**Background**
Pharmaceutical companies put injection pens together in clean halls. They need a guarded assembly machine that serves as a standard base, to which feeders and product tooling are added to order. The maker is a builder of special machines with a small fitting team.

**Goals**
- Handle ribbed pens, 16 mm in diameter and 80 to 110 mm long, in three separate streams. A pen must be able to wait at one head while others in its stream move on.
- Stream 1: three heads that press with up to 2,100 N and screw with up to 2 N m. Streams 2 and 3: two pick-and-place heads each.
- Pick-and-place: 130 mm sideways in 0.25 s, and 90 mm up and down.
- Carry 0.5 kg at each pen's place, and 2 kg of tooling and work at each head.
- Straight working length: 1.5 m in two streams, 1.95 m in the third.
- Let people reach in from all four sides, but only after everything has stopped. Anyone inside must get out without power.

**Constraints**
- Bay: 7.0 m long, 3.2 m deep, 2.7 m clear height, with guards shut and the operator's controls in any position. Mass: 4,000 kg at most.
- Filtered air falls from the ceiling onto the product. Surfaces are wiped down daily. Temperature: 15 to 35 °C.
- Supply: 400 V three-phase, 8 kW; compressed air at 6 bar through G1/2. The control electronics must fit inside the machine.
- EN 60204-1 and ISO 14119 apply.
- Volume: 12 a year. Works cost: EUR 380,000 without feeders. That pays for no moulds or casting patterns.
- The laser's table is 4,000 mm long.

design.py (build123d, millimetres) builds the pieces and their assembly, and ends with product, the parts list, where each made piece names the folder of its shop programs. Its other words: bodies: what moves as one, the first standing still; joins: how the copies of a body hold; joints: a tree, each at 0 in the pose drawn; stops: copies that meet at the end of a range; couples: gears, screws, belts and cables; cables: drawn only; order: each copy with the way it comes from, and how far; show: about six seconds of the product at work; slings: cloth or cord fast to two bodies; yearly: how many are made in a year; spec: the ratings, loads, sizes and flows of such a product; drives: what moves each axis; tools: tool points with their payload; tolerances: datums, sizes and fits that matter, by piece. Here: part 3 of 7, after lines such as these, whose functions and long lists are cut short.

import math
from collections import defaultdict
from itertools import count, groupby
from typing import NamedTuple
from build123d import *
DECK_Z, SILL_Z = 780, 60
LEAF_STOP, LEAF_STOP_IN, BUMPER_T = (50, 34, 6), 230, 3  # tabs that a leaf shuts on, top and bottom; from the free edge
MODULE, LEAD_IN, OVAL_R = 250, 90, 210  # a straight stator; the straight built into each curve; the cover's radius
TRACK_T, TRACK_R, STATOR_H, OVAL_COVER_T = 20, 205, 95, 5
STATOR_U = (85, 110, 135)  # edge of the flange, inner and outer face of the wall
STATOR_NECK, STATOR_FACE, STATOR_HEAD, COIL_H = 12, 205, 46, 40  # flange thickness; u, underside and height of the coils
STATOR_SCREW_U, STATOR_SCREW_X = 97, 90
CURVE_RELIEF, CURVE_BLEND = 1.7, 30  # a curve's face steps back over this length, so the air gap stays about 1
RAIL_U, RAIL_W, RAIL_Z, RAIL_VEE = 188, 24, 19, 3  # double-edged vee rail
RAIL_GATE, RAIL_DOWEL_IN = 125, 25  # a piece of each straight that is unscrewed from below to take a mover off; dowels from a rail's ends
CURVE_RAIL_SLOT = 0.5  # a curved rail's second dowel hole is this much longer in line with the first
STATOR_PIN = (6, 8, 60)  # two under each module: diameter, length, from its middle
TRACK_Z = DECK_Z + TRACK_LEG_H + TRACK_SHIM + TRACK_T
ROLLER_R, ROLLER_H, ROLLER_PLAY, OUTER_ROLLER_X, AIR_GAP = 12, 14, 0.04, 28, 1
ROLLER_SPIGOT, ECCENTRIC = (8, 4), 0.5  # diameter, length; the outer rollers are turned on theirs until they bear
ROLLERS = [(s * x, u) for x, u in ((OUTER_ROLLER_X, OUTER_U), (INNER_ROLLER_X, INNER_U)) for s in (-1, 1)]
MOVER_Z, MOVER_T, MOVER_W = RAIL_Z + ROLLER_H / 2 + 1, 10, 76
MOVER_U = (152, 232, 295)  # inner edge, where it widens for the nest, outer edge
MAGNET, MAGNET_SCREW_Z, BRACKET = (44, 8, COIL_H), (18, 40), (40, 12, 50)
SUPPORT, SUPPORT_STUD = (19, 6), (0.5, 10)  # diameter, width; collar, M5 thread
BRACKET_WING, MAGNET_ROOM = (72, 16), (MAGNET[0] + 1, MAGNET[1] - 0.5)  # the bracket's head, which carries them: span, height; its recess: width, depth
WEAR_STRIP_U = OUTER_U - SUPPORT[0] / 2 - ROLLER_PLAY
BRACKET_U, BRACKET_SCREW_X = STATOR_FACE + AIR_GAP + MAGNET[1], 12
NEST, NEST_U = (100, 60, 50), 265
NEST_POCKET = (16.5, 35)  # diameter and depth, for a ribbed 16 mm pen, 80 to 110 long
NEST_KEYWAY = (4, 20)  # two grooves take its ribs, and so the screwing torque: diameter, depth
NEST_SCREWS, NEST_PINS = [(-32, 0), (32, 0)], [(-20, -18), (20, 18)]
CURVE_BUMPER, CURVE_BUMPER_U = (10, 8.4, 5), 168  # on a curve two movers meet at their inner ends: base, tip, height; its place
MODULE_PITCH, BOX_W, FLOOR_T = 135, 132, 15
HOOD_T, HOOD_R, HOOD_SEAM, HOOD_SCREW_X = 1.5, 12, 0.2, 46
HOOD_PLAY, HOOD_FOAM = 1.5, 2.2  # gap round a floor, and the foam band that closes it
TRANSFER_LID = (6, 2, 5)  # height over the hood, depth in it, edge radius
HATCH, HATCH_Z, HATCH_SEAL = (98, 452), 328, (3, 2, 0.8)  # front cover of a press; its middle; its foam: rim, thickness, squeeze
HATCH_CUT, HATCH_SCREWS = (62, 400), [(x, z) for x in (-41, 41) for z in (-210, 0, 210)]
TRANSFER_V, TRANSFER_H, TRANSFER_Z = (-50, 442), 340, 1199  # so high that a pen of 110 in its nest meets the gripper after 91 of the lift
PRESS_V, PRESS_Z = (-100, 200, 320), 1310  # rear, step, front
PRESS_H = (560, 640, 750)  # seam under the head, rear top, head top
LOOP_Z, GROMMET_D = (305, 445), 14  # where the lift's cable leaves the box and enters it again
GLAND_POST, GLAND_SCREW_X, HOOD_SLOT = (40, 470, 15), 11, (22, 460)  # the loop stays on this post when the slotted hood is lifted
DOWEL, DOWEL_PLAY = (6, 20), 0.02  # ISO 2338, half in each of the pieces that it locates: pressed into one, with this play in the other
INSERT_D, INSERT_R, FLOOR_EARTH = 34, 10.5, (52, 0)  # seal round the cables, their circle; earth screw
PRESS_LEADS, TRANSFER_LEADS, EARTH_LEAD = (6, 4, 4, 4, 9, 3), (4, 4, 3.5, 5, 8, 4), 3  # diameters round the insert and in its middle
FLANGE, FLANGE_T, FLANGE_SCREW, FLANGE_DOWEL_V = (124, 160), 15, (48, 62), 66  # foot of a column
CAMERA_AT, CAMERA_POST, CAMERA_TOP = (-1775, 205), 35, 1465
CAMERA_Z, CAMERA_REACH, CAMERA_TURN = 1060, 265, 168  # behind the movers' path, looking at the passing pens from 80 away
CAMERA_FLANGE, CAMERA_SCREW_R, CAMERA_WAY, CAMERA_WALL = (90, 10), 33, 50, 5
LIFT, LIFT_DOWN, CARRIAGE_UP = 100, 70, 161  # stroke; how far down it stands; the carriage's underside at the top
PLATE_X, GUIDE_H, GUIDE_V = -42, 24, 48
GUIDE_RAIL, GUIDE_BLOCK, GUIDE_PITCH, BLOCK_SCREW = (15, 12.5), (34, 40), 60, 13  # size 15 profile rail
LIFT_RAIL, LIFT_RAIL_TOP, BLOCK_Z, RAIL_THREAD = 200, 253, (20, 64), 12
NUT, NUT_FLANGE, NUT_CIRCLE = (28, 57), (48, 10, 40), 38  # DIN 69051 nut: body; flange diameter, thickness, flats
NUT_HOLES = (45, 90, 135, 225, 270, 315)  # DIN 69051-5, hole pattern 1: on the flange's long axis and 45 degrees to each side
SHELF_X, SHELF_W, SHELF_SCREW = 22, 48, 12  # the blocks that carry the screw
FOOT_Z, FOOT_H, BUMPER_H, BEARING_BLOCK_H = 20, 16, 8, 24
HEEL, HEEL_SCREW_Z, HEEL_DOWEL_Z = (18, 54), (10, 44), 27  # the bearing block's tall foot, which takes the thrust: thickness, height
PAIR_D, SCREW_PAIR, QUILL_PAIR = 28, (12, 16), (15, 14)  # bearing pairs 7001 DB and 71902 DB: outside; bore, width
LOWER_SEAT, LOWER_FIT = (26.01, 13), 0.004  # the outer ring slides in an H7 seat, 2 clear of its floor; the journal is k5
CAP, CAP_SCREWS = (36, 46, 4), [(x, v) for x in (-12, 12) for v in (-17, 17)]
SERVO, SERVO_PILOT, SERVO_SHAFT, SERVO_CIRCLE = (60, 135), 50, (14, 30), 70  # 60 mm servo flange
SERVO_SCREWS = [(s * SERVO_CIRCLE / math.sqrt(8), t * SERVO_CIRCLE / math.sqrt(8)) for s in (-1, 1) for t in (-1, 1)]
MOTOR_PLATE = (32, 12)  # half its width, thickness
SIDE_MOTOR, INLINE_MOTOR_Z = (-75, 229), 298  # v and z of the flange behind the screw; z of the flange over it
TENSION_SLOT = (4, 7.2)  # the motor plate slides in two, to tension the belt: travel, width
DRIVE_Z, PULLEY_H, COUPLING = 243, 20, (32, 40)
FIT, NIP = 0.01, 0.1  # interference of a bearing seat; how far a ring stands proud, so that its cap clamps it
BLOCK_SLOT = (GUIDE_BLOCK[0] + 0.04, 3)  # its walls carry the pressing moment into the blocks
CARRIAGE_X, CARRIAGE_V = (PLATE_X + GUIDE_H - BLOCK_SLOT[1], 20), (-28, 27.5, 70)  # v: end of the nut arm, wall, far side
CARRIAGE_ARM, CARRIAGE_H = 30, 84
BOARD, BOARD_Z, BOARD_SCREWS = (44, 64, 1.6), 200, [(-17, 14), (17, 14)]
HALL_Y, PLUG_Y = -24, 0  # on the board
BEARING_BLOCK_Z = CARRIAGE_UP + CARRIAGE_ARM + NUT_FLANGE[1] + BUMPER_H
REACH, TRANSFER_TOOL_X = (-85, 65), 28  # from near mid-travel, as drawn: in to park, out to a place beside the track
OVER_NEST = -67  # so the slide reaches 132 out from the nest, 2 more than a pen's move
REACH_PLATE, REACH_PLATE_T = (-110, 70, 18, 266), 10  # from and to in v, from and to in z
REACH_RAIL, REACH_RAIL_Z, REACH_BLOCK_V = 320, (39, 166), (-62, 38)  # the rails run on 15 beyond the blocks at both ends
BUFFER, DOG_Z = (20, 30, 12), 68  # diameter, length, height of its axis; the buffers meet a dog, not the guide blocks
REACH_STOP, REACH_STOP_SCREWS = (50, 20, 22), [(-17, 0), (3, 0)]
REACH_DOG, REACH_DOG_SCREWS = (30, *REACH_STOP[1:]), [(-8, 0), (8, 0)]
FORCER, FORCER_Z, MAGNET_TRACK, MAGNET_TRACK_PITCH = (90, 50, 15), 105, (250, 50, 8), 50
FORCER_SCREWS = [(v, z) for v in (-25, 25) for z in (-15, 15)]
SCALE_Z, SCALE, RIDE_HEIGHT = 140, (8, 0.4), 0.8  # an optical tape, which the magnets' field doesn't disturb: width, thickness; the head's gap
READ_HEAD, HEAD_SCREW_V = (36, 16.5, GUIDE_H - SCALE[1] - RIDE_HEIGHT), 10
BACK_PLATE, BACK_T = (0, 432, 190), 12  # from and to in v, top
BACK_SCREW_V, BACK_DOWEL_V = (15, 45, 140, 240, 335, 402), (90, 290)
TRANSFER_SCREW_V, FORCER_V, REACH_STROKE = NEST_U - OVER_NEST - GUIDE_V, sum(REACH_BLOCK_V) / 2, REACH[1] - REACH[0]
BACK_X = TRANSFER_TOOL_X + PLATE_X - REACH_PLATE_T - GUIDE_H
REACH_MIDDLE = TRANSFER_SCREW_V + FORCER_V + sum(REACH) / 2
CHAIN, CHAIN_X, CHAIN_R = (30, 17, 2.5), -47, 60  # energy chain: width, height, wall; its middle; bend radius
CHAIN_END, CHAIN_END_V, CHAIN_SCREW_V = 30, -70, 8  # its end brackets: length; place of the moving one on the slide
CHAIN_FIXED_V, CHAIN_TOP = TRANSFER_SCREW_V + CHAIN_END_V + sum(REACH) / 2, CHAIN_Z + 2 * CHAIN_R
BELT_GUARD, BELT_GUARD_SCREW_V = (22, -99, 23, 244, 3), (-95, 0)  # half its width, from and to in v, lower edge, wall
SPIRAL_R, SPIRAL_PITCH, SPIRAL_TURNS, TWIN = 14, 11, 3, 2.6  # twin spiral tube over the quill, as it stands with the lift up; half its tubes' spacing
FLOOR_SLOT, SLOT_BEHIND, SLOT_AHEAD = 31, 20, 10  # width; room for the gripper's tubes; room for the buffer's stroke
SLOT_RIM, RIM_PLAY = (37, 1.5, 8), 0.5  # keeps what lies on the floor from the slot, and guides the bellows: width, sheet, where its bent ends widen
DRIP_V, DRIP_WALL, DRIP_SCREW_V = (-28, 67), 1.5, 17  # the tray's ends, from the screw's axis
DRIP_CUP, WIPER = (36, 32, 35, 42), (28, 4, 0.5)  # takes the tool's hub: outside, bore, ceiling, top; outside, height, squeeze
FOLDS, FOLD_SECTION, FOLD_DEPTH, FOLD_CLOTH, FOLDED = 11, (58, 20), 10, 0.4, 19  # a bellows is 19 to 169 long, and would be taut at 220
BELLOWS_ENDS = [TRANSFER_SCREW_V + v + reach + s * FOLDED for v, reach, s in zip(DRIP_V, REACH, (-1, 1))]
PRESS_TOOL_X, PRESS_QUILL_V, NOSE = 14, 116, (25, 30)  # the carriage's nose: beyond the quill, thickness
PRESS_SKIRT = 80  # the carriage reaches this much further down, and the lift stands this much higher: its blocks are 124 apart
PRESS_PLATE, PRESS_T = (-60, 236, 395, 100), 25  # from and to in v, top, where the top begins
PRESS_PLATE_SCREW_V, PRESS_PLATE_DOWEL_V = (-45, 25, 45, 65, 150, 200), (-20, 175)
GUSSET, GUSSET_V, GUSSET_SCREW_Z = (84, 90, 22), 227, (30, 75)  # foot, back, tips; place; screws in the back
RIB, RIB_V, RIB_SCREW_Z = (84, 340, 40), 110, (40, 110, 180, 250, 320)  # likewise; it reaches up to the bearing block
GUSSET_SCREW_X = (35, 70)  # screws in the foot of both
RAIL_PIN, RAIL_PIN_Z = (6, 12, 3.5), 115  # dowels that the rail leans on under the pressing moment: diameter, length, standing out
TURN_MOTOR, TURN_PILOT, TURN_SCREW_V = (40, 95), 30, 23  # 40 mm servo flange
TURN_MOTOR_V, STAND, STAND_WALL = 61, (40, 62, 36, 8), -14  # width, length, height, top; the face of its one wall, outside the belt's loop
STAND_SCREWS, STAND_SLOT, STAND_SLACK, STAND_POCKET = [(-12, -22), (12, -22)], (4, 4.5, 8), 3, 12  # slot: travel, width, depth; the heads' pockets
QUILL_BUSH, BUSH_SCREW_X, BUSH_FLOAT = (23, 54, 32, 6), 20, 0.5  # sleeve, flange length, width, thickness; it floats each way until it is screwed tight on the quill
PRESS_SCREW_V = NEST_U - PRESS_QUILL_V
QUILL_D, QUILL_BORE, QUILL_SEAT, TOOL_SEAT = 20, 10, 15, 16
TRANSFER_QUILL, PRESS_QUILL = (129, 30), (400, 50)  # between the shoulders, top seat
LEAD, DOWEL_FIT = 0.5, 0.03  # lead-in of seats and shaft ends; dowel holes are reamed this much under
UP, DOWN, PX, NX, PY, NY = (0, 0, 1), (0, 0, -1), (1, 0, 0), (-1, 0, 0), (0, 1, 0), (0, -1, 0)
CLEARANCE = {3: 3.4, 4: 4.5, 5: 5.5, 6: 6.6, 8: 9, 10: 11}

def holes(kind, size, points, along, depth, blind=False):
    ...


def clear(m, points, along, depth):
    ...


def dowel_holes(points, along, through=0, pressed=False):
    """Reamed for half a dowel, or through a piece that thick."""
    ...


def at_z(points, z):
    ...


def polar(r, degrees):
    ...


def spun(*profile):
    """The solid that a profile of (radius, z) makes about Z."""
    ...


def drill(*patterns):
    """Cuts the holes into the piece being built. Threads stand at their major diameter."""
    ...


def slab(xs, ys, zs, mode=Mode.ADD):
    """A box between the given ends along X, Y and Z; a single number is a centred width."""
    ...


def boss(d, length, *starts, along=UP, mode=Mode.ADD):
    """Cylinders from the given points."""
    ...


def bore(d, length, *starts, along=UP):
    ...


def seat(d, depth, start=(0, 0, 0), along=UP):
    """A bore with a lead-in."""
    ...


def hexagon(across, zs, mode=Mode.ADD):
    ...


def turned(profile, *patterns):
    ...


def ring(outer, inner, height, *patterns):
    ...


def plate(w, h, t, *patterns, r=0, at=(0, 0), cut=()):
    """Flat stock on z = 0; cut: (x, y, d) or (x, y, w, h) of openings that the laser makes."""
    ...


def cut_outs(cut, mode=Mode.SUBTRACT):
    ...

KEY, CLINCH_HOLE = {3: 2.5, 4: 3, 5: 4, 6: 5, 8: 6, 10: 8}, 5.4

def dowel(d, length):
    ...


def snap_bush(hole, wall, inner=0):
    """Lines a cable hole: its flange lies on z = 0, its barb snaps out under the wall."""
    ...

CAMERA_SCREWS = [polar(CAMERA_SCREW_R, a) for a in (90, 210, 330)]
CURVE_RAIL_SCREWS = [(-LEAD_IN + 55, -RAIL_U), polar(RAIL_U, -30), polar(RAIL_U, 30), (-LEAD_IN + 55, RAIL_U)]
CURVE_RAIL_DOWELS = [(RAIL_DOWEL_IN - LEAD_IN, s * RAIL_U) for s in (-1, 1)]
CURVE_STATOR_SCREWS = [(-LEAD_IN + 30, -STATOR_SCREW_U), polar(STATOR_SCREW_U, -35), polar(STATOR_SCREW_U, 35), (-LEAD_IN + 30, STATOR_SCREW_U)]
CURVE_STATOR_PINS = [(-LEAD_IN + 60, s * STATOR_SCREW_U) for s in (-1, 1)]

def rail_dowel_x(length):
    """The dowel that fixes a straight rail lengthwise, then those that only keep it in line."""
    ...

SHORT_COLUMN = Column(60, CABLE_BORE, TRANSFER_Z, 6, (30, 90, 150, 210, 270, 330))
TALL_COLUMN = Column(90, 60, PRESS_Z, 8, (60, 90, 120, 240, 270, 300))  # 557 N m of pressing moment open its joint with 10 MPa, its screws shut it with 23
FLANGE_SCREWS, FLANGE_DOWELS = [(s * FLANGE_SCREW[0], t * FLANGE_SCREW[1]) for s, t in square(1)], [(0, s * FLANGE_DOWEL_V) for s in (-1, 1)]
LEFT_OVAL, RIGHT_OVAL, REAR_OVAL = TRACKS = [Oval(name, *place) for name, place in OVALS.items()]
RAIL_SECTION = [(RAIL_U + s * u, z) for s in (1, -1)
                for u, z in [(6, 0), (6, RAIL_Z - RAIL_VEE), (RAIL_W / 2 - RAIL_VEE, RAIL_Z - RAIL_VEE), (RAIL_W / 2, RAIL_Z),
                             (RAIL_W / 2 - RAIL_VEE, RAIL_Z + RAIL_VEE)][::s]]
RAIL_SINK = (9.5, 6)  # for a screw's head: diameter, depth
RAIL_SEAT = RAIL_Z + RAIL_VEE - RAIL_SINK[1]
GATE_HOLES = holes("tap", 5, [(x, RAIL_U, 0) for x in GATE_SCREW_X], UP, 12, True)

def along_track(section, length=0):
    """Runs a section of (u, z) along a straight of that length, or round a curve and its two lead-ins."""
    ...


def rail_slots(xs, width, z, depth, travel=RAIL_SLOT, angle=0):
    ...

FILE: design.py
def straight_rail(length, screw_x=(), taps=()):
    fixed, *sliding = rail_dowel_x(length)
    round_hole = dowel_holes([(fixed, RAIL_U, 0)], UP)
    with BuildPart() as part:
        along_track(RAIL_SECTION, length - 0.1)
        drill(round_hole, taps)
        rail_slots(sliding, round_hole[0].size, 0, round_hole[0].depth)
        if screw_x:
            rail_slots(screw_x, CLEARANCE[5], 0, RAIL_SEAT)
            rail_slots(screw_x, RAIL_SINK[0], RAIL_SEAT, RAIL_SINK[1])
    return part.part


def make_rail_gate():
    return straight_rail(RAIL_GATE, taps=GATE_HOLES)


def make_short_rail():
    return straight_rail(LEFT_OVAL.rail, LEFT_OVAL.module_x)


def make_long_rail():
    return straight_rail(RIGHT_OVAL.rail, RIGHT_OVAL.module_x)


def make_curved_rail():
    """A round dowel hole at the gate's end, a slot at the other, which is set flush with the straight rail before the screws are tightened."""
    fixed, (sliding_x, _) = CURVE_RAIL_DOWELS
    round_hole = dowel_holes([(*fixed, 0)], UP)
    with BuildPart() as part:
        along_track(RAIL_SECTION)
        drill(clear(5, at_z(CURVE_RAIL_SCREWS, 0), UP, RAIL_SEAT), round_hole)
        rail_slots([sliding_x], round_hole[0].size, 0, round_hole[0].depth, CURVE_RAIL_SLOT, 90)
        bore(*RAIL_SINK, *at_z(CURVE_RAIL_SCREWS, RAIL_SEAT))
    return part.part


def stator(length, screws, pins):
    flange, inner, outer = STATOR_U
    face, strip = STATOR_FACE - (0 if length else CURVE_RELIEF), STATOR_HEAD + COIL_H
    with BuildPart() as part:
        along_track([(flange, 0), (outer, 0), (outer, STATOR_HEAD), (face, STATOR_HEAD), (face, strip), (WEAR_STRIP_U, strip),
                     (WEAR_STRIP_U, STATOR_H), (inner, STATOR_H), (inner, STATOR_NECK), (flange, STATOR_NECK)], length)
        if not length:
            with BuildSketch(Plane.XY.offset(STATOR_HEAD)):
                Polygon((0.05 - LEAD_IN, face), (0, face), (-CURVE_BLEND, STATOR_FACE), (0.05 - LEAD_IN, STATOR_FACE), align=None)
                mirror(about=Plane.XZ)
            extrude(amount=COIL_H, dir=UP)
        boss(*STATOR_PIN[:2], *at_z(pins, 0), along=DOWN)
        drill(clear(6, at_z(screws, 0), UP, STATOR_NECK))
    return part.part


def make_straight_stator():
    return stator(MODULE - 0.1, *([(s * x, STATOR_SCREW_U) for s in (-1, 1)] for x in (STATOR_SCREW_X, STATOR_PIN[2])))


def make_curved_stator():
    return stator(0, CURVE_STATOR_SCREWS, CURVE_STATOR_PINS)


# ---------------------------------------------------------------- movers
BRACKET_SCREWS = [(s * BRACKET_SCREW_X, BRACKET_U + BRACKET[1] / 2) for s in (-1, 1)]
MOVER_OUTLINE = [(s * x, u) for s in (1, -1)
                 for x, u in [(MOVER_W / 2, MOVER_U[0]), (MOVER_W / 2, MOVER_U[1] - 12), (NEST[0] / 2, MOVER_U[1]), (NEST[0] / 2, MOVER_U[2])][::s]]
ROLLER_SCREWS = [(x + math.copysign(ECCENTRIC, x), u) for x, u in ROLLERS[:2]] + ROLLERS[2:]
SPIGOT_SEAT = (ROLLER_SPIGOT[0] + 0.02, ROLLER_SPIGOT[1] + 0.5)
MOVER_HOLES = (clear(5, at_z(ROLLER_SCREWS, MOVER_T), DOWN, MOVER_T) + holes("tap", 5, [(x, NEST_U + u, MOVER_T) for x, u in NEST_SCREWS], DOWN, MOVER_T)
               + holes("ream", 4 - DOWEL_FIT, [(x, NEST_U + u, MOVER_T) for x, u in NEST_PINS], DOWN, MOVER_T)
               + holes("tap", 5, at_z(BRACKET_SCREWS, MOVER_T), DOWN, MOVER_T))
SUPPORTS = [(x, u - BRACKET_U, BRACKET[2]) for x, u in ROLLERS[:2]]
BRACKET_HOLES = (clear(4, [(0, BRACKET[1], z) for z in MAGNET_SCREW_Z], NY, BRACKET[1])
                 + clear(5, [(x, u - BRACKET_U, BRACKET[2]) for x, u in BRACKET_SCREWS], DOWN, BRACKET[2]) + holes("tap", 5, SUPPORTS, DOWN, BRACKET_WING[1]))
MAGNET_HOLES = holes("tap", 4, [(0, 0, z) for z in MAGNET_SCREW_Z], NY, 6)
NEST_SEAT, NEST_COUNTERBORE, NEST_LEAD = 11, 10, 1.5
NEST_KEYWAYS = holes("plain", NEST_KEYWAY[0], [(s * NEST_POCKET[0] / 2, 0, NEST[2]) for s in (-1, 1)], DOWN, NEST_KEYWAY[1], True)
NEST_HOLES = clear(5, at_z(NEST_SCREWS, 0), UP, NEST_SEAT) + holes("plain", 4.1, at_z(NEST_PINS, 0), UP, 8, True)


def make_mover_plate():
    with BuildPart() as part:
        with BuildSketch() as outline:
            Polygon(*MOVER_OUTLINE, align=None)
            fillet(outline.vertices(), 10)
        extrude(amount=MOVER_T)
        bore(*SPIGOT_SEAT, *at_z(ROLLER_SCREWS, 0))
        drill(MOVER_HOLES)
    return part.part


def make_magnet_bracket():
    (w, t, h), (span, wing), (room, depth) = BRACKET, BRACKET_WING, MAGNET_ROOM
    with BuildPart() as part:
        with BuildSketch(Plane.XZ.offset(-t)) as outline:
            Rectangle(w, h, align=(Align.CENTER, Align.MIN))
            with Locations((0, h - wing / 2)):
                Rectangle(span, wing)
            fillet(outline.vertices().group_by(Axis.Y)[1].sort_by(Axis.X)[1:3], 5)
        extrude(amount=t + depth)
        slab(room, (-depth, 0), (0, h), Mode.SUBTRACT)
        drill(BRACKET_HOLES)
    return part.part


def make_support_roller():
    (d, w), (collar, length) = SUPPORT, SUPPORT_STUD
    with BuildPart() as part:
        add(spun((0, -length), (2.5, -length), (2.5, 0), (4.5, 0), (4.5, collar), (d / 2, collar), (d / 2, collar + w), (0, collar + w)))
        hexagon(3, (w / 2, collar + w), Mode.SUBTRACT)
    return part.part


def make_magnet_plate():
    low = STATOR_HEAD - MOVER_Z - MOVER_T
    with BuildPart() as part:
        slab(MAGNET[0], (-MAGNET[1], 0), (low, low + MAGNET[2]))
        drill(MAGNET_HOLES)
    return part.part


def roller_holes(throw):
    return holes("tap", 5, [(throw, 0, ROLLER_H / 2 + 1 + ROLLER_SPIGOT[1])], DOWN, 12)


def roller(throw):
    r, h = ROLLER_R + RAIL_VEE, ROLLER_H / 2
    with BuildPart() as part:
        add(spun((0, -h), (r, -h), (r, -RAIL_VEE), (ROLLER_R, 0), (r, RAIL_VEE), (r, h), (6, h), (6, h + 1), (0, h + 1)))
        boss(*ROLLER_SPIGOT, (throw, 0, h + 1))
        if throw:
            hexagon(4, (-h, 3 - h), Mode.SUBTRACT)
        drill(roller_holes(throw))
    return part.part


def make_roller():
    return roller(0)


def make_eccentric_roller():
    return roller(ECCENTRIC)


def make_nest():
    d, depth = NEST_POCKET
    with BuildPart() as part:
        add(plate(*NEST, r=8))
        add(spun((0, NEST[2] - depth), (d / 2, NEST[2] - depth), (d / 2, NEST[2] - NEST_LEAD), (d / 2 + NEST_LEAD, NEST[2]), (0, NEST[2])),
            mode=Mode.SUBTRACT)
        bore(NEST_COUNTERBORE, NEST[2], *at_z(NEST_SCREWS, NEST_SEAT))
        drill(NEST_KEYWAYS, NEST_HOLES)
    return part.part


def make_dowel():
    return dowel(4, 12)


def make_bumper():
    return turned([(0, -BUMPER_T), (3.35, -BUMPER_T), (4, 0), (0, 0)])

def make_curve_bumper():
    base, tip, h = CURVE_BUMPER
    return turned([(0, -h), (tip / 2, -h), (base / 2, 0), (0, 0)])


# ---------------------------------------------------------------- columns and boxes
class Hood(NamedTuple):
    """A sheet wrapped round a box from v0 to v1, between two heights; open: the end (-1 rear, 1 front) that it leaves open."""

    v0: float
    v1: float
    z0: float
    z1: float
    open: int = 0
    cut: tuple = ()  # (end, x, z, d) or (end, x, z, w, h)


def hood_screws(*ends):
    return tuple((end, s * HOOD_SCREW_X, FLOOR_T / 2, CLEARANCE[4]) for end in ends for s in (-1, 1))


TRANSFER_HOOD = Hood(*TRANSFER_V, 0, TRANSFER_H - TRANSFER_LID[0], cut=hood_screws(-1, 1))
REAR_HOOD = Hood(*PRESS_V[:2], 0, PRESS_H[1] - HOOD_T, 1, hood_screws(-1) + ((-1, 0, 0, HOOD_SLOT[0], 2 * HOOD_SLOT[1]),))
FRONT_HOOD = Hood(*PRESS_V[1:], 0, PRESS_H[0], -1,
                  (*hood_screws(1), (1, 0, HATCH_Z, *HATCH_CUT), *[(1, x, HATCH_Z + z, CLINCH_HOLE) for x, z in HATCH_SCREWS]))
HEAD_HOOD = Hood(*PRESS_V[1:], PRESS_H[0], PRESS_H[2] - HOOD_T, -1)
FLOOR_INSET = HOOD_T + HOOD_PLAY
GLAND_V = PRESS_V[0] + FLOOR_INSET
GLAND_SCREWS = [(s * GLAND_SCREW_X, GLAND_V + GLAND_POST[2] / 2) for s in (-1, 1)]
GLAND_POST_HOLES = (holes("plain", GROMMET_D, [(0, z, 0) for z in LOOP_Z], DOWN, GLAND_POST[2])
                    + holes("tap", 5, [(x, FLOOR_T, -GLAND_POST[2] / 2) for x, _ in GLAND_SCREWS], PY, 12, True))
FLANGE_HOLES = dowel_holes(at_z(FLANGE_DOWELS, FLANGE_T), DOWN, FLANGE_T) + clear(10, at_z(FLANGE_SCREWS, FLANGE_T), DOWN, FLANGE_T)
CAMERA, CAMERA_ARM = (120, 75, 75), (70, 20)
CAMERA_BOLTS = [(CAMERA_REACH + x, 0) for x in (-25, 25)]
CAMERA_ARM_HOLES = (clear(5, at_z(CAMERA_BOLTS, CAMERA_ARM[1]), DOWN, CAMERA_ARM[1])
                    + holes("tap", 8, [(-CAMERA_ARM[0] / 2, 0, CAMERA_ARM[1] / 2)], PX, (CAMERA_ARM[0] - CAMERA_POST) / 2 + 0.5))
CAMERA_FLANGE_HOLES = clear(8, at_z(CAMERA_SCREWS, CAMERA_FLANGE[1]), DOWN, CAMERA_FLANGE[1])
CAMERA_HOLES = holes("tap", 5, at_z(CAMERA_BOLTS, 0), DOWN, 12)
CAMERA_POST_HOLES = holes("plain", GROMMET_D, [(CAMERA_POST / 2, 0, CAMERA_Z - DECK_Z - CAMERA_WAY)], NX, 7)


def column(size):
    return ring(size.d, size.bore, size.top - TRACK_Z, size.holes)


def column_flange(size):
    return plate(*FLANGE, FLANGE_T, FLANGE_HOLES, r=8, cut=[(0, 0, size.d + 0.3)])


def make_short_column():
    return column(SHORT_COLUMN)


def make_tall_column():
    return column(TALL_COLUMN)


def make_column_flange():
    return column_flange(SHORT_COLUMN)


def make_tall_column_flange():
    return column_flange(TALL_COLUMN)


def make_locating_pin():
    return dowel(*DOWEL)


def box_outline(v0, v1, open_end, inset=0.0, mode=Mode.ADD):
    """The plan of a box, rounded except at an open end."""
    a, b = v0 + (-50 if open_end < 0 else inset), v1 - (-50 if open_end > 0 else inset)
    with Locations((0, (a + b) / 2)):
        RectangleRounded(BOX_W - 2 * inset, b - a, HOOD_R + HOOD_T - inset, mode=mode)
    with Locations((0, (v0 + v1) / 2)):
        Rectangle(2 * BOX_W, v1 - v0, mode=Mode.INTERSECT)


def wrapped(hood):
    with BuildPart() as part:
        with BuildSketch(Plane.XY.offset(hood.z0)):
            box_outline(hood.v0, hood.v1, hood.open)
            box_outline(hood.v0, hood.v1, hood.open, HOOD_T, Mode.SUBTRACT)
            if not hood.open:
                with Locations((0, hood.v0)):
                    Rectangle(HOOD_SEAM, 3 * HOOD_T, mode=Mode.SUBTRACT)  # butt weld
        extrude(amount=hood.z1 - hood.z0)
        for end, *shape in hood.cut:
            with BuildSketch(Plane.XZ.offset(-(hood.v1 if end > 0 else hood.v0))):
                cut_outs([shape], Mode.ADD)
            extrude(amount=HOOD_T, dir=(0, -end, 0), mode=Mode.SUBTRACT)
    return part.part


def lid(hood):
    with BuildPart() as part:
        with BuildSketch():
            box_outline(hood.v0, hood.v1, hood.open)
        extrude(amount=HOOD_T)
    return part.part


def make_transfer_hood():
    return wrapped(TRANSFER_HOOD)


def make_transfer_lid():
    height, depth, edge = TRANSFER_LID
    with BuildPart() as part:
        with BuildSketch():
            box_outline(*TRANSFER_V, 0)
        extrude(amount=height)
        fillet(part.edges().group_by(Axis.Z)[-1], edge)
        with BuildSketch():
            box_outline(*TRANSFER_V, 0, HOOD_T + 0.5)
        extrude(amount=-depth)
    return part.part


def hood_seal(v0, v1):
    """A foam band round a floor's edge, as it is before the hood squeezes it."""
    with BuildPart() as part:
        with BuildSketch():
            box_outline(v0, v1, 0, FLOOR_INSET - HOOD_FOAM)
            box_outline(v0, v1, 0, FLOOR_INSET, Mode.SUBTRACT)
        extrude(amount=FLOOR_T)
        bore(CLEARANCE[4], v1 - v0, *[(s * HOOD_SCREW_X, v0, FLOOR_T / 2) for s in (-1, 1)], along=PY)
    return part.part


def make_transfer_hood_seal():
    return hood_seal(*TRANSFER_V)


def make_press_hood_seal():
    return hood_seal(*PRESS_V[::2])


def make_press_hatch():
    return plate(*HATCH, HOOD_T, r=4, cut=[(*p, CLEARANCE[4]) for p in HATCH_SCREWS])


def make_hatch_seal():
    rim, t, squeeze = HATCH_SEAL
    return plate(HATCH[0] + 2 * rim, HATCH[1] + 2 * rim, t + squeeze, r=4 + rim, cut=[(0, 0, *HATCH_CUT), *[(*p, CLEARANCE[4]) for p in HATCH_SCREWS]])


def make_rear_hood():
    return wrapped(REAR_HOOD)


def make_grommet():
    return snap_bush(GROMMET_D, GLAND_POST[2], max(PRESS_LEADS))


def make_gland_post():
    w, top, t = GLAND_POST
    return plate(w, top - FLOOR_T, -t, GLAND_POST_HOLES, r=3, at=(0, (top + FLOOR_T) / 2))


def cable_insert(leads):
    """Split rubber, squeezed into a floor's hole: it seals and grips each lead."""
    with BuildPart() as part:
        with BuildSketch():
            Circle(INSERT_D / 2 + 0.3)
            cut_outs([(0, 0, EARTH_LEAD)] + [(*polar(INSERT_R, 60 * k), d) for k, d in enumerate(leads)])
        extrude(amount=FLOOR_T)
    return part.part


def make_press_insert():
    return cable_insert(PRESS_LEADS)


def make_transfer_insert():
    return cable_insert(TRANSFER_LEADS)


def make_rear_lid():
    return lid(REAR_HOOD)


def make_front_hood():
    return wrapped(FRONT_HOOD)


def make_head_hood():
    return wrapped(HEAD_HOOD)


def make_head_lid():
    return lid(HEAD_HOOD)


def make_head_back():
    return plate(BOX_W - 2 * HOOD_T, HEAD_HOOD.z1 - REAR_HOOD.z1, HOOD_T)


def floor_holes(v0, v1, plate_screws, plate_dowels, stand):
    edges = [h for v, way in ((v0 + FLOOR_INSET, PY), (v1 - FLOOR_INSET, NY))
             for h in holes("tap", 4, [(s * HOOD_SCREW_X, v, FLOOR_T / 2) for s in (-1, 1)], way, 10, True)]
    return (edges + holes("tap", 4, [(*FLOOR_EARTH, FLOOR_T)], DOWN, 9, True) + holes("sunk", 6, at_z(plate_screws, 0), UP, FLOOR_T)
            + dowel_holes(at_z(plate_dowels, 0), UP, FLOOR_T, pressed=True) + dowel_holes(at_z(stand.dowels, 0), UP, FLOOR_T))


PRESS_PLATE_X = PRESS_TOOL_X + PLATE_X
TRANSFER_FLOOR_SCREWS, TRANSFER_FLOOR_DOWELS = ([(BACK_X - BACK_T / 2, v) for v in vs] for vs in (BACK_SCREW_V, BACK_DOWEL_V))
PRESS_FLOOR_SCREWS = ([(PRESS_PLATE_X - PRESS_T / 2, v) for v in PRESS_PLATE_SCREW_V]
                      + [(PRESS_PLATE_X + x, v) for x in GUSSET_SCREW_X for v in (RIB_V, GUSSET_V)])
PRESS_FLOOR_DOWELS = [(PRESS_PLATE_X - PRESS_T / 2, v) for v in PRESS_PLATE_DOWEL_V]
BUSH_SCREWS = [(PRESS_TOOL_X + s * BUSH_SCREW_X, NEST_U) for s in (-1, 1)]
DRIP_SCREWS = [(FOLD_SECTION[0] / 2, s * DRIP_SCREW_V, FOOT_Z + FOOT_H / 2) for s in (-1, 1)]
TRANSFER_FLOOR_HOLES = (floor_holes(*TRANSFER_V, TRANSFER_FLOOR_SCREWS, TRANSFER_FLOOR_DOWELS, SHORT_COLUMN)
                        + holes("sunk", SHORT_COLUMN.m, at_z(SHORT_COLUMN.screws, FLOOR_T), DOWN, FLOOR_T))
PRESS_FLOOR_HOLES = (floor_holes(*PRESS_V[::2], PRESS_FLOOR_SCREWS, PRESS_FLOOR_DOWELS, TALL_COLUMN)
                     + clear(TALL_COLUMN.m, at_z(TALL_COLUMN.screws, FLOOR_T), DOWN, FLOOR_T)
                     + holes("sunk", 5, at_z(GLAND_SCREWS, 0), UP, FLOOR_T) + holes("tap", 4, at_z(BUSH_SCREWS, 0), UP, FLOOR_T))


def floor_slot(mode=Mode.SUBTRACT):
    with Locations((TRANSFER_TOOL_X, NEST_U - OVER_NEST + (sum(REACH) + SLOT_AHEAD - SLOT_BEHIND) / 2)):
        SlotCenterToCenter(REACH_STROKE + SLOT_AHEAD + SLOT_BEHIND, FLOOR_SLOT, rotation=90, mode=mode)


def make_transfer_floor():
    with BuildPart() as part:
        with BuildSketch():
            box_outline(*TRANSFER_V, 0, FLOOR_INSET)
            Circle(INSERT_D / 2, mode=Mode.SUBTRACT)
            floor_slot()
        extrude(amount=FLOOR_T)
        drill(TRANSFER_FLOOR_HOLES)
    return part.part


def make_slot_rim():
    (w, t, neck), (rear, front), (span, h) = SLOT_RIM, BELLOWS_ENDS, FOLD_SECTION
    with BuildPart() as part:
        with BuildSketch(Plane.YZ.offset(TRANSFER_TOOL_X)):
            with Locations(((rear + front) / 2, h)):
                RectangleRounded(front - rear + 2 * t, 2 * h, 2 * t)
                RectangleRounded(front - rear, 2 * (h - t), t, mode=Mode.SUBTRACT)
                Rectangle(2 * (front - rear), h, align=(Align.CENTER, Align.MIN), mode=Mode.SUBTRACT)
        extrude(amount=w / 2, both=True)
        for end in ((rear - t, rear), (front, front + t)):
            slab((TRANSFER_TOOL_X - span / 2, TRANSFER_TOOL_X + span / 2), end, (neck, h))
        with BuildSketch() as opening:
            floor_slot(Mode.ADD)
        extrude(opening.sketch, t, mode=Mode.SUBTRACT)
    return part.part


def make_drip_tray():
    """About the ball screw."""
    (w, h), (outside, inside, ceiling, cup_top) = FOLD_SECTION, DRIP_CUP
    under, top = FLOOR_T + SLOT_RIM[1] + RIM_PLAY, FLOOR_T + h
    with BuildPart() as part:
        slab(w, DRIP_V, (under, top))
        slab((DRIP_WALL - w / 2, SHELF_X), (DRIP_V[0] + 2 * DRIP_WALL, DRIP_V[1] - 2 * DRIP_WALL), (under + DRIP_WALL, top), Mode.SUBTRACT)
        slab((-w, 0), SHELF_W + RIM_PLAY, (FOOT_Z, top), Mode.SUBTRACT)
        boss(outside, cup_top - under, (0, GUIDE_V, under))
        bore(inside, ceiling, (0, GUIDE_V, 0))
        bore(SHOULDER_D, cup_top, (0, GUIDE_V, 0))
        seat(*WIPER[:2], (0, GUIDE_V, cup_top), DOWN)
        drill(clear(4, DRIP_SCREWS, NX, w / 2 - SHELF_X))
    return part.part


def make_quill_wiper():
    d, h, squeeze = WIPER
    r = QUILL_D / 2
    return turned([(r + 1, 0), (d / 2 + squeeze, 0), (d / 2 + squeeze, h), (r + 1, h), (r - squeeze / 2, h + 2), (r - squeeze / 2, h + 1)])


def bellows(length):
    """Pleated cloth, open underneath, from y = 0 forward; z = 0 is the floor."""
    w, h = FOLD_SECTION
    with BuildPart() as part:
        for cloth, mode in ((0, Mode.ADD), (FOLD_CLOTH, Mode.SUBTRACT)):
            for k in range(2 * FOLDS + 1):
                inset = cloth + FOLD_DEPTH * (k % 2)
                with BuildSketch(Plane.XZ.offset(-k * length / (2 * FOLDS))):
                    Rectangle(w - 2 * inset, h - inset, align=(Align.CENTER, Align.MIN))
            loft(ruled=True, mode=mode)
        for cuff in ((0, FOLD_CLOTH), (length - FOLD_CLOTH, length)):
            slab(w, cuff, (0, h))
            slab(w - 2 * FOLD_DEPTH, cuff, (0, h - FOLD_DEPTH), Mode.SUBTRACT)
    return part.part


def make_rear_bellows():
    return bellows(FOLDED - REACH[0])


def make_front_bellows():
    return bellows(FOLDED + REACH[1])


def make_press_floor():
    with BuildPart() as part:
        with BuildSketch():
            box_outline(PRESS_V[0], PRESS_V[2], 0, FLOOR_INSET)
            cut_outs([(0, 0, INSERT_D), (PRESS_TOOL_X, NEST_U, QUILL_BUSH[0] + 4 * BUSH_FLOAT)])
        extrude(amount=FLOOR_T)
        drill(PRESS_FLOOR_HOLES)
    return part.part


def make_camera_post():
    return ring(CAMERA_POST, CAMERA_POST - 2 * CAMERA_WALL, CAMERA_TOP - DECK_Z, CAMERA_POST_HOLES)


def make_camera_flange():
    return ring(CAMERA_FLANGE[0], CAMERA_POST + 0.3, CAMERA_FLANGE[1], CAMERA_FLANGE_HOLES)


def make_camera_grommet():
    return ring(GROMMET_D + 0.6, 10, 9)


def make_post_plug():
    r = CAMERA_POST / 2 - CAMERA_WALL + 0.3
    return turned([(0, -12), (r - 1, -12), (r, -10), (r, 0), (CAMERA_POST / 2, 0), (CAMERA_POST / 2 - 2, 4), (0, 4)])


def make_camera_arm():
    w, t = CAMERA_ARM
    return plate(CAMERA_REACH + w / 2 + 40, w, t, CAMERA_ARM_HOLES, r=10, at=((CAMERA_REACH + 40 - w / 2) / 2, 0), cut=[(0, 0, CAMERA_POST + 0.3)])


def make_camera():
    lens = (CAMERA_REACH, CAMERA[1] / 2, -CAMERA[2] / 2)
    with BuildPart() as part:
        add(plate(*CAMERA[:2], -CAMERA[2], r=8, at=(CAMERA_REACH, 0)))
        boss(60, 30, lens, along=PY)
        bore(44, 6, Vector(lens) + Vector(0, 30), along=NY)
        drill(CAMERA_HOLES)
    return part.part


# ---------------------------------------------------------------- upright plates, drawn flat: x is v, y is the height, z = 0 the face that carries the lift
def rail_screws(length):
    gaps = int(length - 15) // GUIDE_PITCH
    return [(k - gaps / 2) * GUIDE_PITCH for k in range(gaps + 1)]


def lift_rail_z(skirt):
    return LIFT_RAIL_TOP - (LIFT_RAIL + skirt) / 2


def pairs(*heights):
    """Places across a block that stands out from an upright plate."""
    return [(s * SHELF_SCREW, z) for z in heights for s in (-1, 1)]


def lift_plate_holes(t, v=0, skirt=0):
    def on_plate(points):
        return [(v + along, skirt + z, 0) for along, z in points]

    rail = [(GUIDE_V, lift_rail_z(skirt) + z) for z in rail_screws(LIFT_RAIL + skirt)]
    return (clear(6, on_plate(pairs(FOOT_Z + FOOT_H / 2, *(BEARING_BLOCK_Z + z for z in HEEL_SCREW_Z))), DOWN, t)
            + dowel_holes(on_plate(pairs(BEARING_BLOCK_Z + HEEL_DOWEL_Z)), DOWN, t, pressed=True)
            + holes("tap", 4, on_plate(rail), DOWN, min(t, RAIL_THREAD), t > RAIL_THREAD))


def foot_edge_holes(screw_v, dowel_v, t):
    return holes("tap", 6, [(v, FLOOR_T, -t / 2) for v in screw_v], PY, 13, True) + dowel_holes([(v, FLOOR_T, -t / 2) for v in dowel_v], PY)


def gusset_holes(heights):
    return (holes("tap", 6, [(x, 0, BACK_T / 2) for x in GUSSET_SCREW_X], PY, 13, True)
            + holes("tap", 6, [(0, z, BACK_T / 2) for z in heights], PX, 13, True))


REACH_BLOCKS = [(v, z) for v in REACH_BLOCK_V for z in REACH_RAIL_Z]
REACH_PLATE_SCREWS = [(v, z + s * BLOCK_SCREW) for v, z in REACH_BLOCKS for s in (-1, 1)] + [(FORCER_V + v, FORCER_Z + z) for v, z in FORCER_SCREWS]
HEAD_SCREWS = [(FORCER_V + s * HEAD_SCREW_V, SCALE_Z) for s in (-1, 1)]
DOG_SCREWS = [(FORCER_V + v, DOG_Z) for v, _ in REACH_DOG_SCREWS]
SIDE_MOTOR_SCREWS = [(SIDE_MOTOR[0] + v, z) for v, z in pairs(SIDE_MOTOR[1] + MOTOR_PLATE[1] / 2)]
REACH_PLATE_HOLES = (lift_plate_holes(REACH_PLATE_T) + holes("tap", 4, [(v, REACH_PLATE[3], -REACH_PLATE_T / 2) for v in BELT_GUARD_SCREW_V], NY, 11, True)
                     + [h for m, points in ((4, REACH_PLATE_SCREWS), (3, HEAD_SCREWS), (5, DOG_SCREWS))
                        for h in holes("sunk", m, at_z(points, 0), DOWN, REACH_PLATE_T)])
REACH_STOP_V = (REACH_STROKE + REACH_DOG[0] + REACH_STOP[0]) / 2 + BUFFER[1]
REACH_STOP_HOLES = holes("tap", 5, [(REACH_STOP[0] / 2, 0, BUFFER[2])], NX, 10, True) + holes("tap", 5, at_z(REACH_STOP_SCREWS, 0), UP, 11, True)
REACH_DOG_HOLES = holes("tap", 5, at_z(REACH_DOG_SCREWS, 0), UP, 12, True)
RAIL_PINS = [(PRESS_SCREW_V + GUIDE_V - s * (GUIDE_RAIL[0] + RAIL_PIN[0]) / 2, PRESS_SKIRT + lift_rail_z(PRESS_SKIRT) + s * RAIL_PIN_Z) for s in (-1, 1)]
GUSSET_BACKS = [(v, FLOOR_T + z) for v, heights in ((RIB_V, RIB_SCREW_Z), (GUSSET_V, GUSSET_SCREW_Z)) for z in heights]
GUSSET_HOLES, RIB_HOLES = gusset_holes(GUSSET_SCREW_Z), gusset_holes(RIB_SCREW_Z)
MAGNET_TRACK_SCREWS = [(k * MAGNET_TRACK_PITCH, z) for k in range(-2, 3) for z in (-18, 18)]
REACH_RAIL_SCREWS = [(REACH_MIDDLE + v, z) for z in REACH_RAIL_Z for v in rail_screws(REACH_RAIL)]
CHAIN_SCREWS = [(BACK_X - BACK_T / 2 - CHAIN_X, s * CHAIN_SCREW_V) for s in (-1, 1)]
BACK_PLATE_HOLES = (foot_edge_holes(BACK_SCREW_V, BACK_DOWEL_V, BACK_T)
                    + holes("tap", 3, [(CHAIN_FIXED_V + v, BACK_PLATE[2], -BACK_T / 2) for _, v in CHAIN_SCREWS], NY, 11, True)
                    + holes("tap", 4, at_z(REACH_RAIL_SCREWS + [(REACH_MIDDLE + v, FORCER_Z + z) for v, z in MAGNET_TRACK_SCREWS], 0), DOWN, BACK_T)
                    + holes("sunk", 5, [(REACH_MIDDLE + s * (REACH_STOP_V - v), DOG_Z, -BACK_T) for s in (-1, 1) for v, _ in REACH_STOP_SCREWS], UP, BACK_T))
PRESS_PLATE_HOLES = (foot_edge_holes(PRESS_PLATE_SCREW_V, PRESS_PLATE_DOWEL_V, PRESS_T) + lift_plate_holes(PRESS_T, PRESS_SCREW_V, PRESS_SKIRT)
                     + clear(6, at_z(GUSSET_BACKS, 0), DOWN, PRESS_T) + holes("ream", RAIL_PIN[0] - DOWEL_FIT, at_z(RAIL_PINS, 0), DOWN, PRESS_T)
                     + clear(6, [(PRESS_SCREW_V + v, z, 0) for v, z in pairs(PRESS_SKIRT + INLINE_MOTOR_Z - MOTOR_PLATE[1] / 2)], DOWN, PRESS_T))


def make_reach_plate():
    v0, v1, z0, z1 = REACH_PLATE
    with BuildPart() as part:
        with BuildSketch():
            with Locations(((v0 + v1) / 2, (z0 + z1) / 2)):
                RectangleRounded(v1 - v0, z1 - z0, 6)
            with Locations(*SIDE_MOTOR_SCREWS):
                SlotCenterToCenter(*TENSION_SLOT, mode=Mode.SUBTRACT)
        extrude(amount=-REACH_PLATE_T)
        drill(REACH_PLATE_HOLES)
    return part.part


def make_back_plate():
    v0, v1, top = BACK_PLATE
    return plate(v1 - v0, top - FLOOR_T, -BACK_T, BACK_PLATE_HOLES, r=3, at=((v0 + v1) / 2, (top + FLOOR_T) / 2))


def make_press_plate():
    v0, v1, top, shoulder = PRESS_PLATE
    with BuildPart() as part:
        with BuildSketch() as outline:
            Polygon((v0, FLOOR_T), (v1, FLOOR_T), (v1, top), (shoulder, top), (v0, FLOOR_T + 60), align=None)
            fillet(outline.vertices(), 3)
        extrude(amount=-PRESS_T)
        drill(PRESS_PLATE_HOLES)
    return part.part


def gusset(size, pattern):
    foot, back, tip = size
    with BuildPart() as part:
        with BuildSketch() as outline:
            Polygon((0, 0), (foot, 0), (foot, tip), (tip, back), (0, back), align=None)
            fillet(outline.vertices(), 3)
        extrude(amount=BACK_T)
        drill(pattern)
    return part.part


def make_gusset():
    return gusset(GUSSET, GUSSET_HOLES)


def make_press_rib():
    return gusset(RIB, RIB_HOLES)


def make_rail_pin():
    return dowel(*RAIL_PIN[:2])


def make_reach_stop():
    return plate(*REACH_STOP, REACH_STOP_HOLES)


def make_reach_dog():
    return plate(*REACH_DOG, REACH_DOG_HOLES)


def make_chain_end():
    w, h, wall = CHAIN
    with BuildPart() as part:
        slab(w, CHAIN_END, (0, h))
        slab(w - 2 * wall, CHAIN_END, (wall, h), Mode.SUBTRACT)
        drill(holes("sunk", 3, at_z(CHAIN_SCREWS, wall), DOWN, wall))
    return part.part


SHELF_T, SLIDE_CHAIN_X = 5, CHAIN_X - TRANSFER_TOOL_X
BELT_GUARD_SCREWS = [(PLATE_X - REACH_PLATE_T / 2, v) for v in BELT_GUARD_SCREW_V]


def make_belt_guard():
    """About the ball screw: a lid over belt and pulleys, a shelf for the energy chain's end, and a post that holds the spiral tube."""
    half, v0, v1, low, wall = BELT_GUARD
    deck, back, shelf_z = REACH_PLATE[3], PLATE_X - REACH_PLATE_T, CHAIN_TOP - CHAIN[1] / 2
    along_chain = (CHAIN_END_V - CHAIN_END / 2, CHAIN_END_V + CHAIN_END / 2)
    with BuildPart() as part:
        add(plate(2 * half, v1 - v0, deck + wall - low, r=12, at=(0, (v0 + v1) / 2)).moved(Pos(Z=low)))
        add(plate(2 * (half - wall), v1 - v0 - 2 * wall, deck - low, r=12 - wall, at=(0, (v0 + v1) / 2)).moved(Pos(Z=low)), mode=Mode.SUBTRACT)
        slab((back, 0), (REACH_PLATE[0], v1), (deck, deck + wall))
        slab((back, back + 2 * wall), along_chain, (deck, shelf_z))
        slab((SLIDE_CHAIN_X - CHAIN[0] / 2, back), along_chain, (shelf_z - SHELF_T, shelf_z))
        slab((-SPIRAL_R - 6, 6 - SPIRAL_R), (v1 - 10, v1), (deck, CHAIN_TOP + 8))
        bore(4.1, 10, *[(-SPIRAL_R, v1, CHAIN_TOP + s * TWIN) for s in (-1, 1)], along=NY)
        drill(clear(4, at_z(BELT_GUARD_SCREWS, deck), UP, wall),
              clear(3, [(SLIDE_CHAIN_X + x, CHAIN_END_V + v, shelf_z) for x, v in CHAIN_SCREWS], DOWN, SHELF_T))
    return part.part


# ---------------------------------------------------------------- guides and linear motor, lying along X on z = 0
BLOCK_HOLES = holes("tap", 4, [(0, s * BLOCK_SCREW, GUIDE_H) for s in (-1, 1)], DOWN, 8)
FORCER_HOLES = holes("tap", 4, at_z(FORCER_SCREWS, GUIDE_H), DOWN, 8)
HEAD_HOLES = holes("tap", 3, [(s * HEAD_SCREW_V, 0, GUIDE_H) for s in (-1, 1)], DOWN, 8)
GUIDE_SEAT = 7.5


def guide_section(play):
    w, h = GUIDE_RAIL[0] / 2 + play, GUIDE_RAIL[1] + play
    return [(s * y, z) for s in (1, -1) for y, z in [(w, 0), (w, 7), (w - 1.5, 8.5), (w, 10), (w, h)][::s]]


def guide_rail(length):
    with BuildPart() as part:
        with BuildSketch(Plane.YZ):
            Polygon(*guide_section(0), align=None)
        extrude(amount=length / 2, both=True)
        drill(clear(4, [(x, 0, 0) for x in rail_screws(length)], UP, GUIDE_SEAT))
        bore(7.5, 6, *[(x, 0, GUIDE_SEAT) for x in rail_screws(length)])
    return part.part


def make_lift_rail():
    return guide_rail(LIFT_RAIL)


def make_press_rail():
    return guide_rail(LIFT_RAIL + PRESS_SKIRT)


def make_reach_rail():
    return guide_rail(REACH_RAIL)


def make_guide_block():
    with BuildPart() as part:
        slab(GUIDE_BLOCK[1], GUIDE_BLOCK[0], (4.5, GUIDE_H))
        with BuildSketch(Plane.YZ):
            Polygon(*guide_section(0.03), align=None)
        extrude(amount=GUIDE_BLOCK[1], both=True, mode=Mode.SUBTRACT)
        drill(BLOCK_HOLES)
    return part.part


def make_magnet_track():
    return plate(*MAGNET_TRACK, holes("sunk", 4, at_z(MAGNET_TRACK_SCREWS, MAGNET_TRACK[2]), DOWN, MAGNET_TRACK[2]))


def make_forcer():
    with BuildPart() as part:
        slab(*FORCER[:2], (GUIDE_H - FORCER[2], GUIDE_H))
        drill(FORCER_HOLES)
    return part.part


def make_scale():
    return plate(REACH_STROKE + 50, *SCALE)


def make_read_head():
    with BuildPart() as part:
        slab(*READ_HEAD[:2], (GUIDE_H - READ_HEAD[2], GUIDE_H))
        drill(HEAD_HOLES)
    return part.part


def make_buffer():
    return turned([(0, -8), (2.5, -8), (2.5, 0), (BUFFER[0] / 2, 0), (BUFFER[0] / 2, BUFFER[1]), (0, BUFFER[1])])


# ---------------------------------------------------------------- lift
NUT_SCREWS = [polar(NUT_CIRCLE / 2, angle) for angle in NUT_HOLES]


def shelf_taps(z, depth=13, blind=True):
    return holes("tap", 6, [(PLATE_X, *p) for p in pairs(z)], PX, depth, blind)


def cap_taps(v, z):
    return holes("tap", 4, [(x, v + y, z) for x, y in CAP_SCREWS], DOWN, 9, True)


def block_z(skirt):
    return BLOCK_Z[0] - skirt, BLOCK_Z[1]


def carriage_screws(skirt):
    return [(CARRIAGE_X[1], GUIDE_V + s * BLOCK_SCREW, z) for z in block_z(skirt) for s in (-1, 1)]


def carriage_holes(skirt):
    return clear(4, carriage_screws(skirt), NX, CARRIAGE_X[1] - CARRIAGE_X[0]) + holes("tap", 5, at_z(NUT_SCREWS, CARRIAGE_ARM), DOWN, 12, True)


FOOT_BRACKET_HOLES = shelf_taps(FOOT_H / 2) + holes("tap", 4, [(SHELF_X, v, z - FOOT_Z) for _, v, z in DRIP_SCREWS], NX, 11, True)
BOARD_TAPS = [(SHELF_X, x, BOARD_Z + y - BEARING_BLOCK_Z) for x, y in BOARD_SCREWS]
BEARING_BLOCK_HOLES = (shelf_taps(HEEL_SCREW_Z[0], 17) + shelf_taps(HEEL_SCREW_Z[1], HEEL[0], False) + dowel_holes([(PLATE_X, *p) for p in pairs(HEEL_DOWEL_Z)], PX)
                       + cap_taps(0, BEARING_BLOCK_H) + holes("tap", 3, BOARD_TAPS, NX, 8, True))
MOTOR_PLATE_HOLES = holes("tap", 5, at_z(SERVO_SCREWS, MOTOR_PLATE[1]), DOWN, MOTOR_PLATE[1]) + shelf_taps(MOTOR_PLATE[1] / 2, 12)
FLAG_AT, FLAG_POCKET = (CARRIAGE_X[1], 0, BOARD_Z + HALL_Y - CARRIAGE_UP), (6.1, 3)
QUILL_SET_SCREWS = [(CARRIAGE_X[1], GUIDE_V, z) for z in (8, 22)]
TRANSFER_CARRIAGE_HOLES = (carriage_holes(0) + holes("tap", 5, QUILL_SET_SCREWS, NX, CARRIAGE_X[1] - 6)
                           + holes("plain", QUILL_BORE, [(0, GUIDE_V, CARRIAGE_H)], DOWN, CARRIAGE_H - TRANSFER_QUILL[1]))
TURN_SCREWS = [(0, s * TURN_SCREW_V) for s in (-1, 1)]
PRESS_CARRIAGE_HOLES = (carriage_holes(PRESS_SKIRT) + cap_taps(PRESS_QUILL_V, CARRIAGE_H)
                        + holes("tap", 4, [(x, TURN_MOTOR_V + v, CARRIAGE_H) for x, v in STAND_SCREWS], DOWN, 11, True))
STAND_HOLES = holes("tap", 4, at_z(TURN_SCREWS[:1], STAND[2]), DOWN, 9, True) + holes("tap", 4, at_z(TURN_SCREWS[1:], STAND[2]), DOWN, STAND[3])
STAND_SLOTS = [(x, v + STAND_SLOT[0] / 2 - STAND_SLACK) for x, v in STAND_SCREWS]
SHOULDER_D, SEAT_PLAY = 23, 0.02
SCREW_TOP = DRIVE_Z + PULLEY_H


def shelf(x1, w, height, seats, pattern, heel=0):
    """A block that stands out from an upright plate; seats: (diameter, mouth, floor) about the screw's axis; heel: its height at the plate."""
    with BuildPart() as part:
        slab((PLATE_X, x1), w, (0, heel or height))
        chamfer(part.edges().filter_by(Axis.Z), 1)
        if heel:
            slab((PLATE_X + HEEL[0], x1), w, (height, heel), Mode.SUBTRACT)
        bore(SHOULDER_D, height)
        for d, mouth, floor in seats:
            seat(d, abs(floor - mouth), (0, 0, mouth), UP if floor > mouth else DOWN)
        drill(pattern)
    return part.part

def make_foot_bracket():
    return shelf(SHELF_X, SHELF_W, FOOT_H, [(LOWER_SEAT[0], 0, LOWER_SEAT[1])], FOOT_BRACKET_HOLES)


def make_bearing_block():
    return shelf(SHELF_X, SHELF_W, BEARING_BLOCK_H, [(PAIR_D - FIT, BEARING_BLOCK_H, BEARING_BLOCK_H + NIP - SCREW_PAIR[1])], BEARING_BLOCK_HOLES,
                 HEEL[1])


def make_motor_plate():
    return shelf(MOTOR_PLATE[0], 2 * MOTOR_PLATE[0], MOTOR_PLATE[1], [(SERVO_PILOT + SEAT_PLAY, z, MOTOR_PLATE[1] - z) for z in (0, MOTOR_PLATE[1])],
                 MOTOR_PLATE_HOLES)


def make_bearing_cap():
    return plate(*CAP, r=3, cut=[(0, 0, PAIR_D - 2.5), *[(*p, CLEARANCE[4]) for p in CAP_SCREWS]])


def press_carriage_outline():
    """Seen from the side, before the step over the nut arm is cut: x is v, y the height."""
    (arm, wall, far), nose = CARRIAGE_V, PRESS_QUILL_V + NOSE[0]
    throats = [(wall, 0), (far, CARRIAGE_H - NOSE[1])]
    with BuildSketch(mode=Mode.PRIVATE) as outline:
        Polygon((arm, 0), throats[0], (wall, -PRESS_SKIRT), (far, -PRESS_SKIRT), throats[1], (nose, throats[1][1]), (nose, CARRIAGE_H), (arm, CARRIAGE_H),
                align=None)
        fillet([corner for corner in outline.vertices() if (corner.X, corner.Y) in throats], 12)
    return outline.sketch


def carriage_cuts(skirt):
    slab(CARRIAGE_X, CARRIAGE_V[:2], (CARRIAGE_ARM, CARRIAGE_H), Mode.SUBTRACT)
    seat(NUT[0] + 2 * SEAT_PLAY, CARRIAGE_H, (0, 0, CARRIAGE_ARM), DOWN)
    slab((CARRIAGE_X[0], PLATE_X + GUIDE_H), (GUIDE_V - BLOCK_SLOT[0] / 2, GUIDE_V + BLOCK_SLOT[0] / 2), (-skirt, CARRIAGE_H), Mode.SUBTRACT)
    bore(*FLAG_POCKET, FLAG_AT, along=NX)


def make_transfer_carriage():
    with BuildPart() as part:
        slab(CARRIAGE_X, CARRIAGE_V[::2], (0, CARRIAGE_H))
        carriage_cuts(0)
        seat(QUILL_SEAT, TRANSFER_QUILL[1] + 1, (0, GUIDE_V, 0))
        drill(TRANSFER_CARRIAGE_HOLES)
    return part.part


def make_press_carriage():
    with BuildPart() as part:
        extrude(Plane.YZ.offset(CARRIAGE_X[0]) * press_carriage_outline(), CARRIAGE_X[1] - CARRIAGE_X[0], dir=PX)
        carriage_cuts(PRESS_SKIRT)
        seat(PAIR_D - FIT, QUILL_PAIR[1] - NIP, (0, PRESS_QUILL_V, CARRIAGE_H), DOWN)
        bore(SHOULDER_D, NOSE[1], (0, PRESS_QUILL_V, CARRIAGE_H), along=DOWN)
        drill(PRESS_CARRIAGE_HOLES)
    return part.part
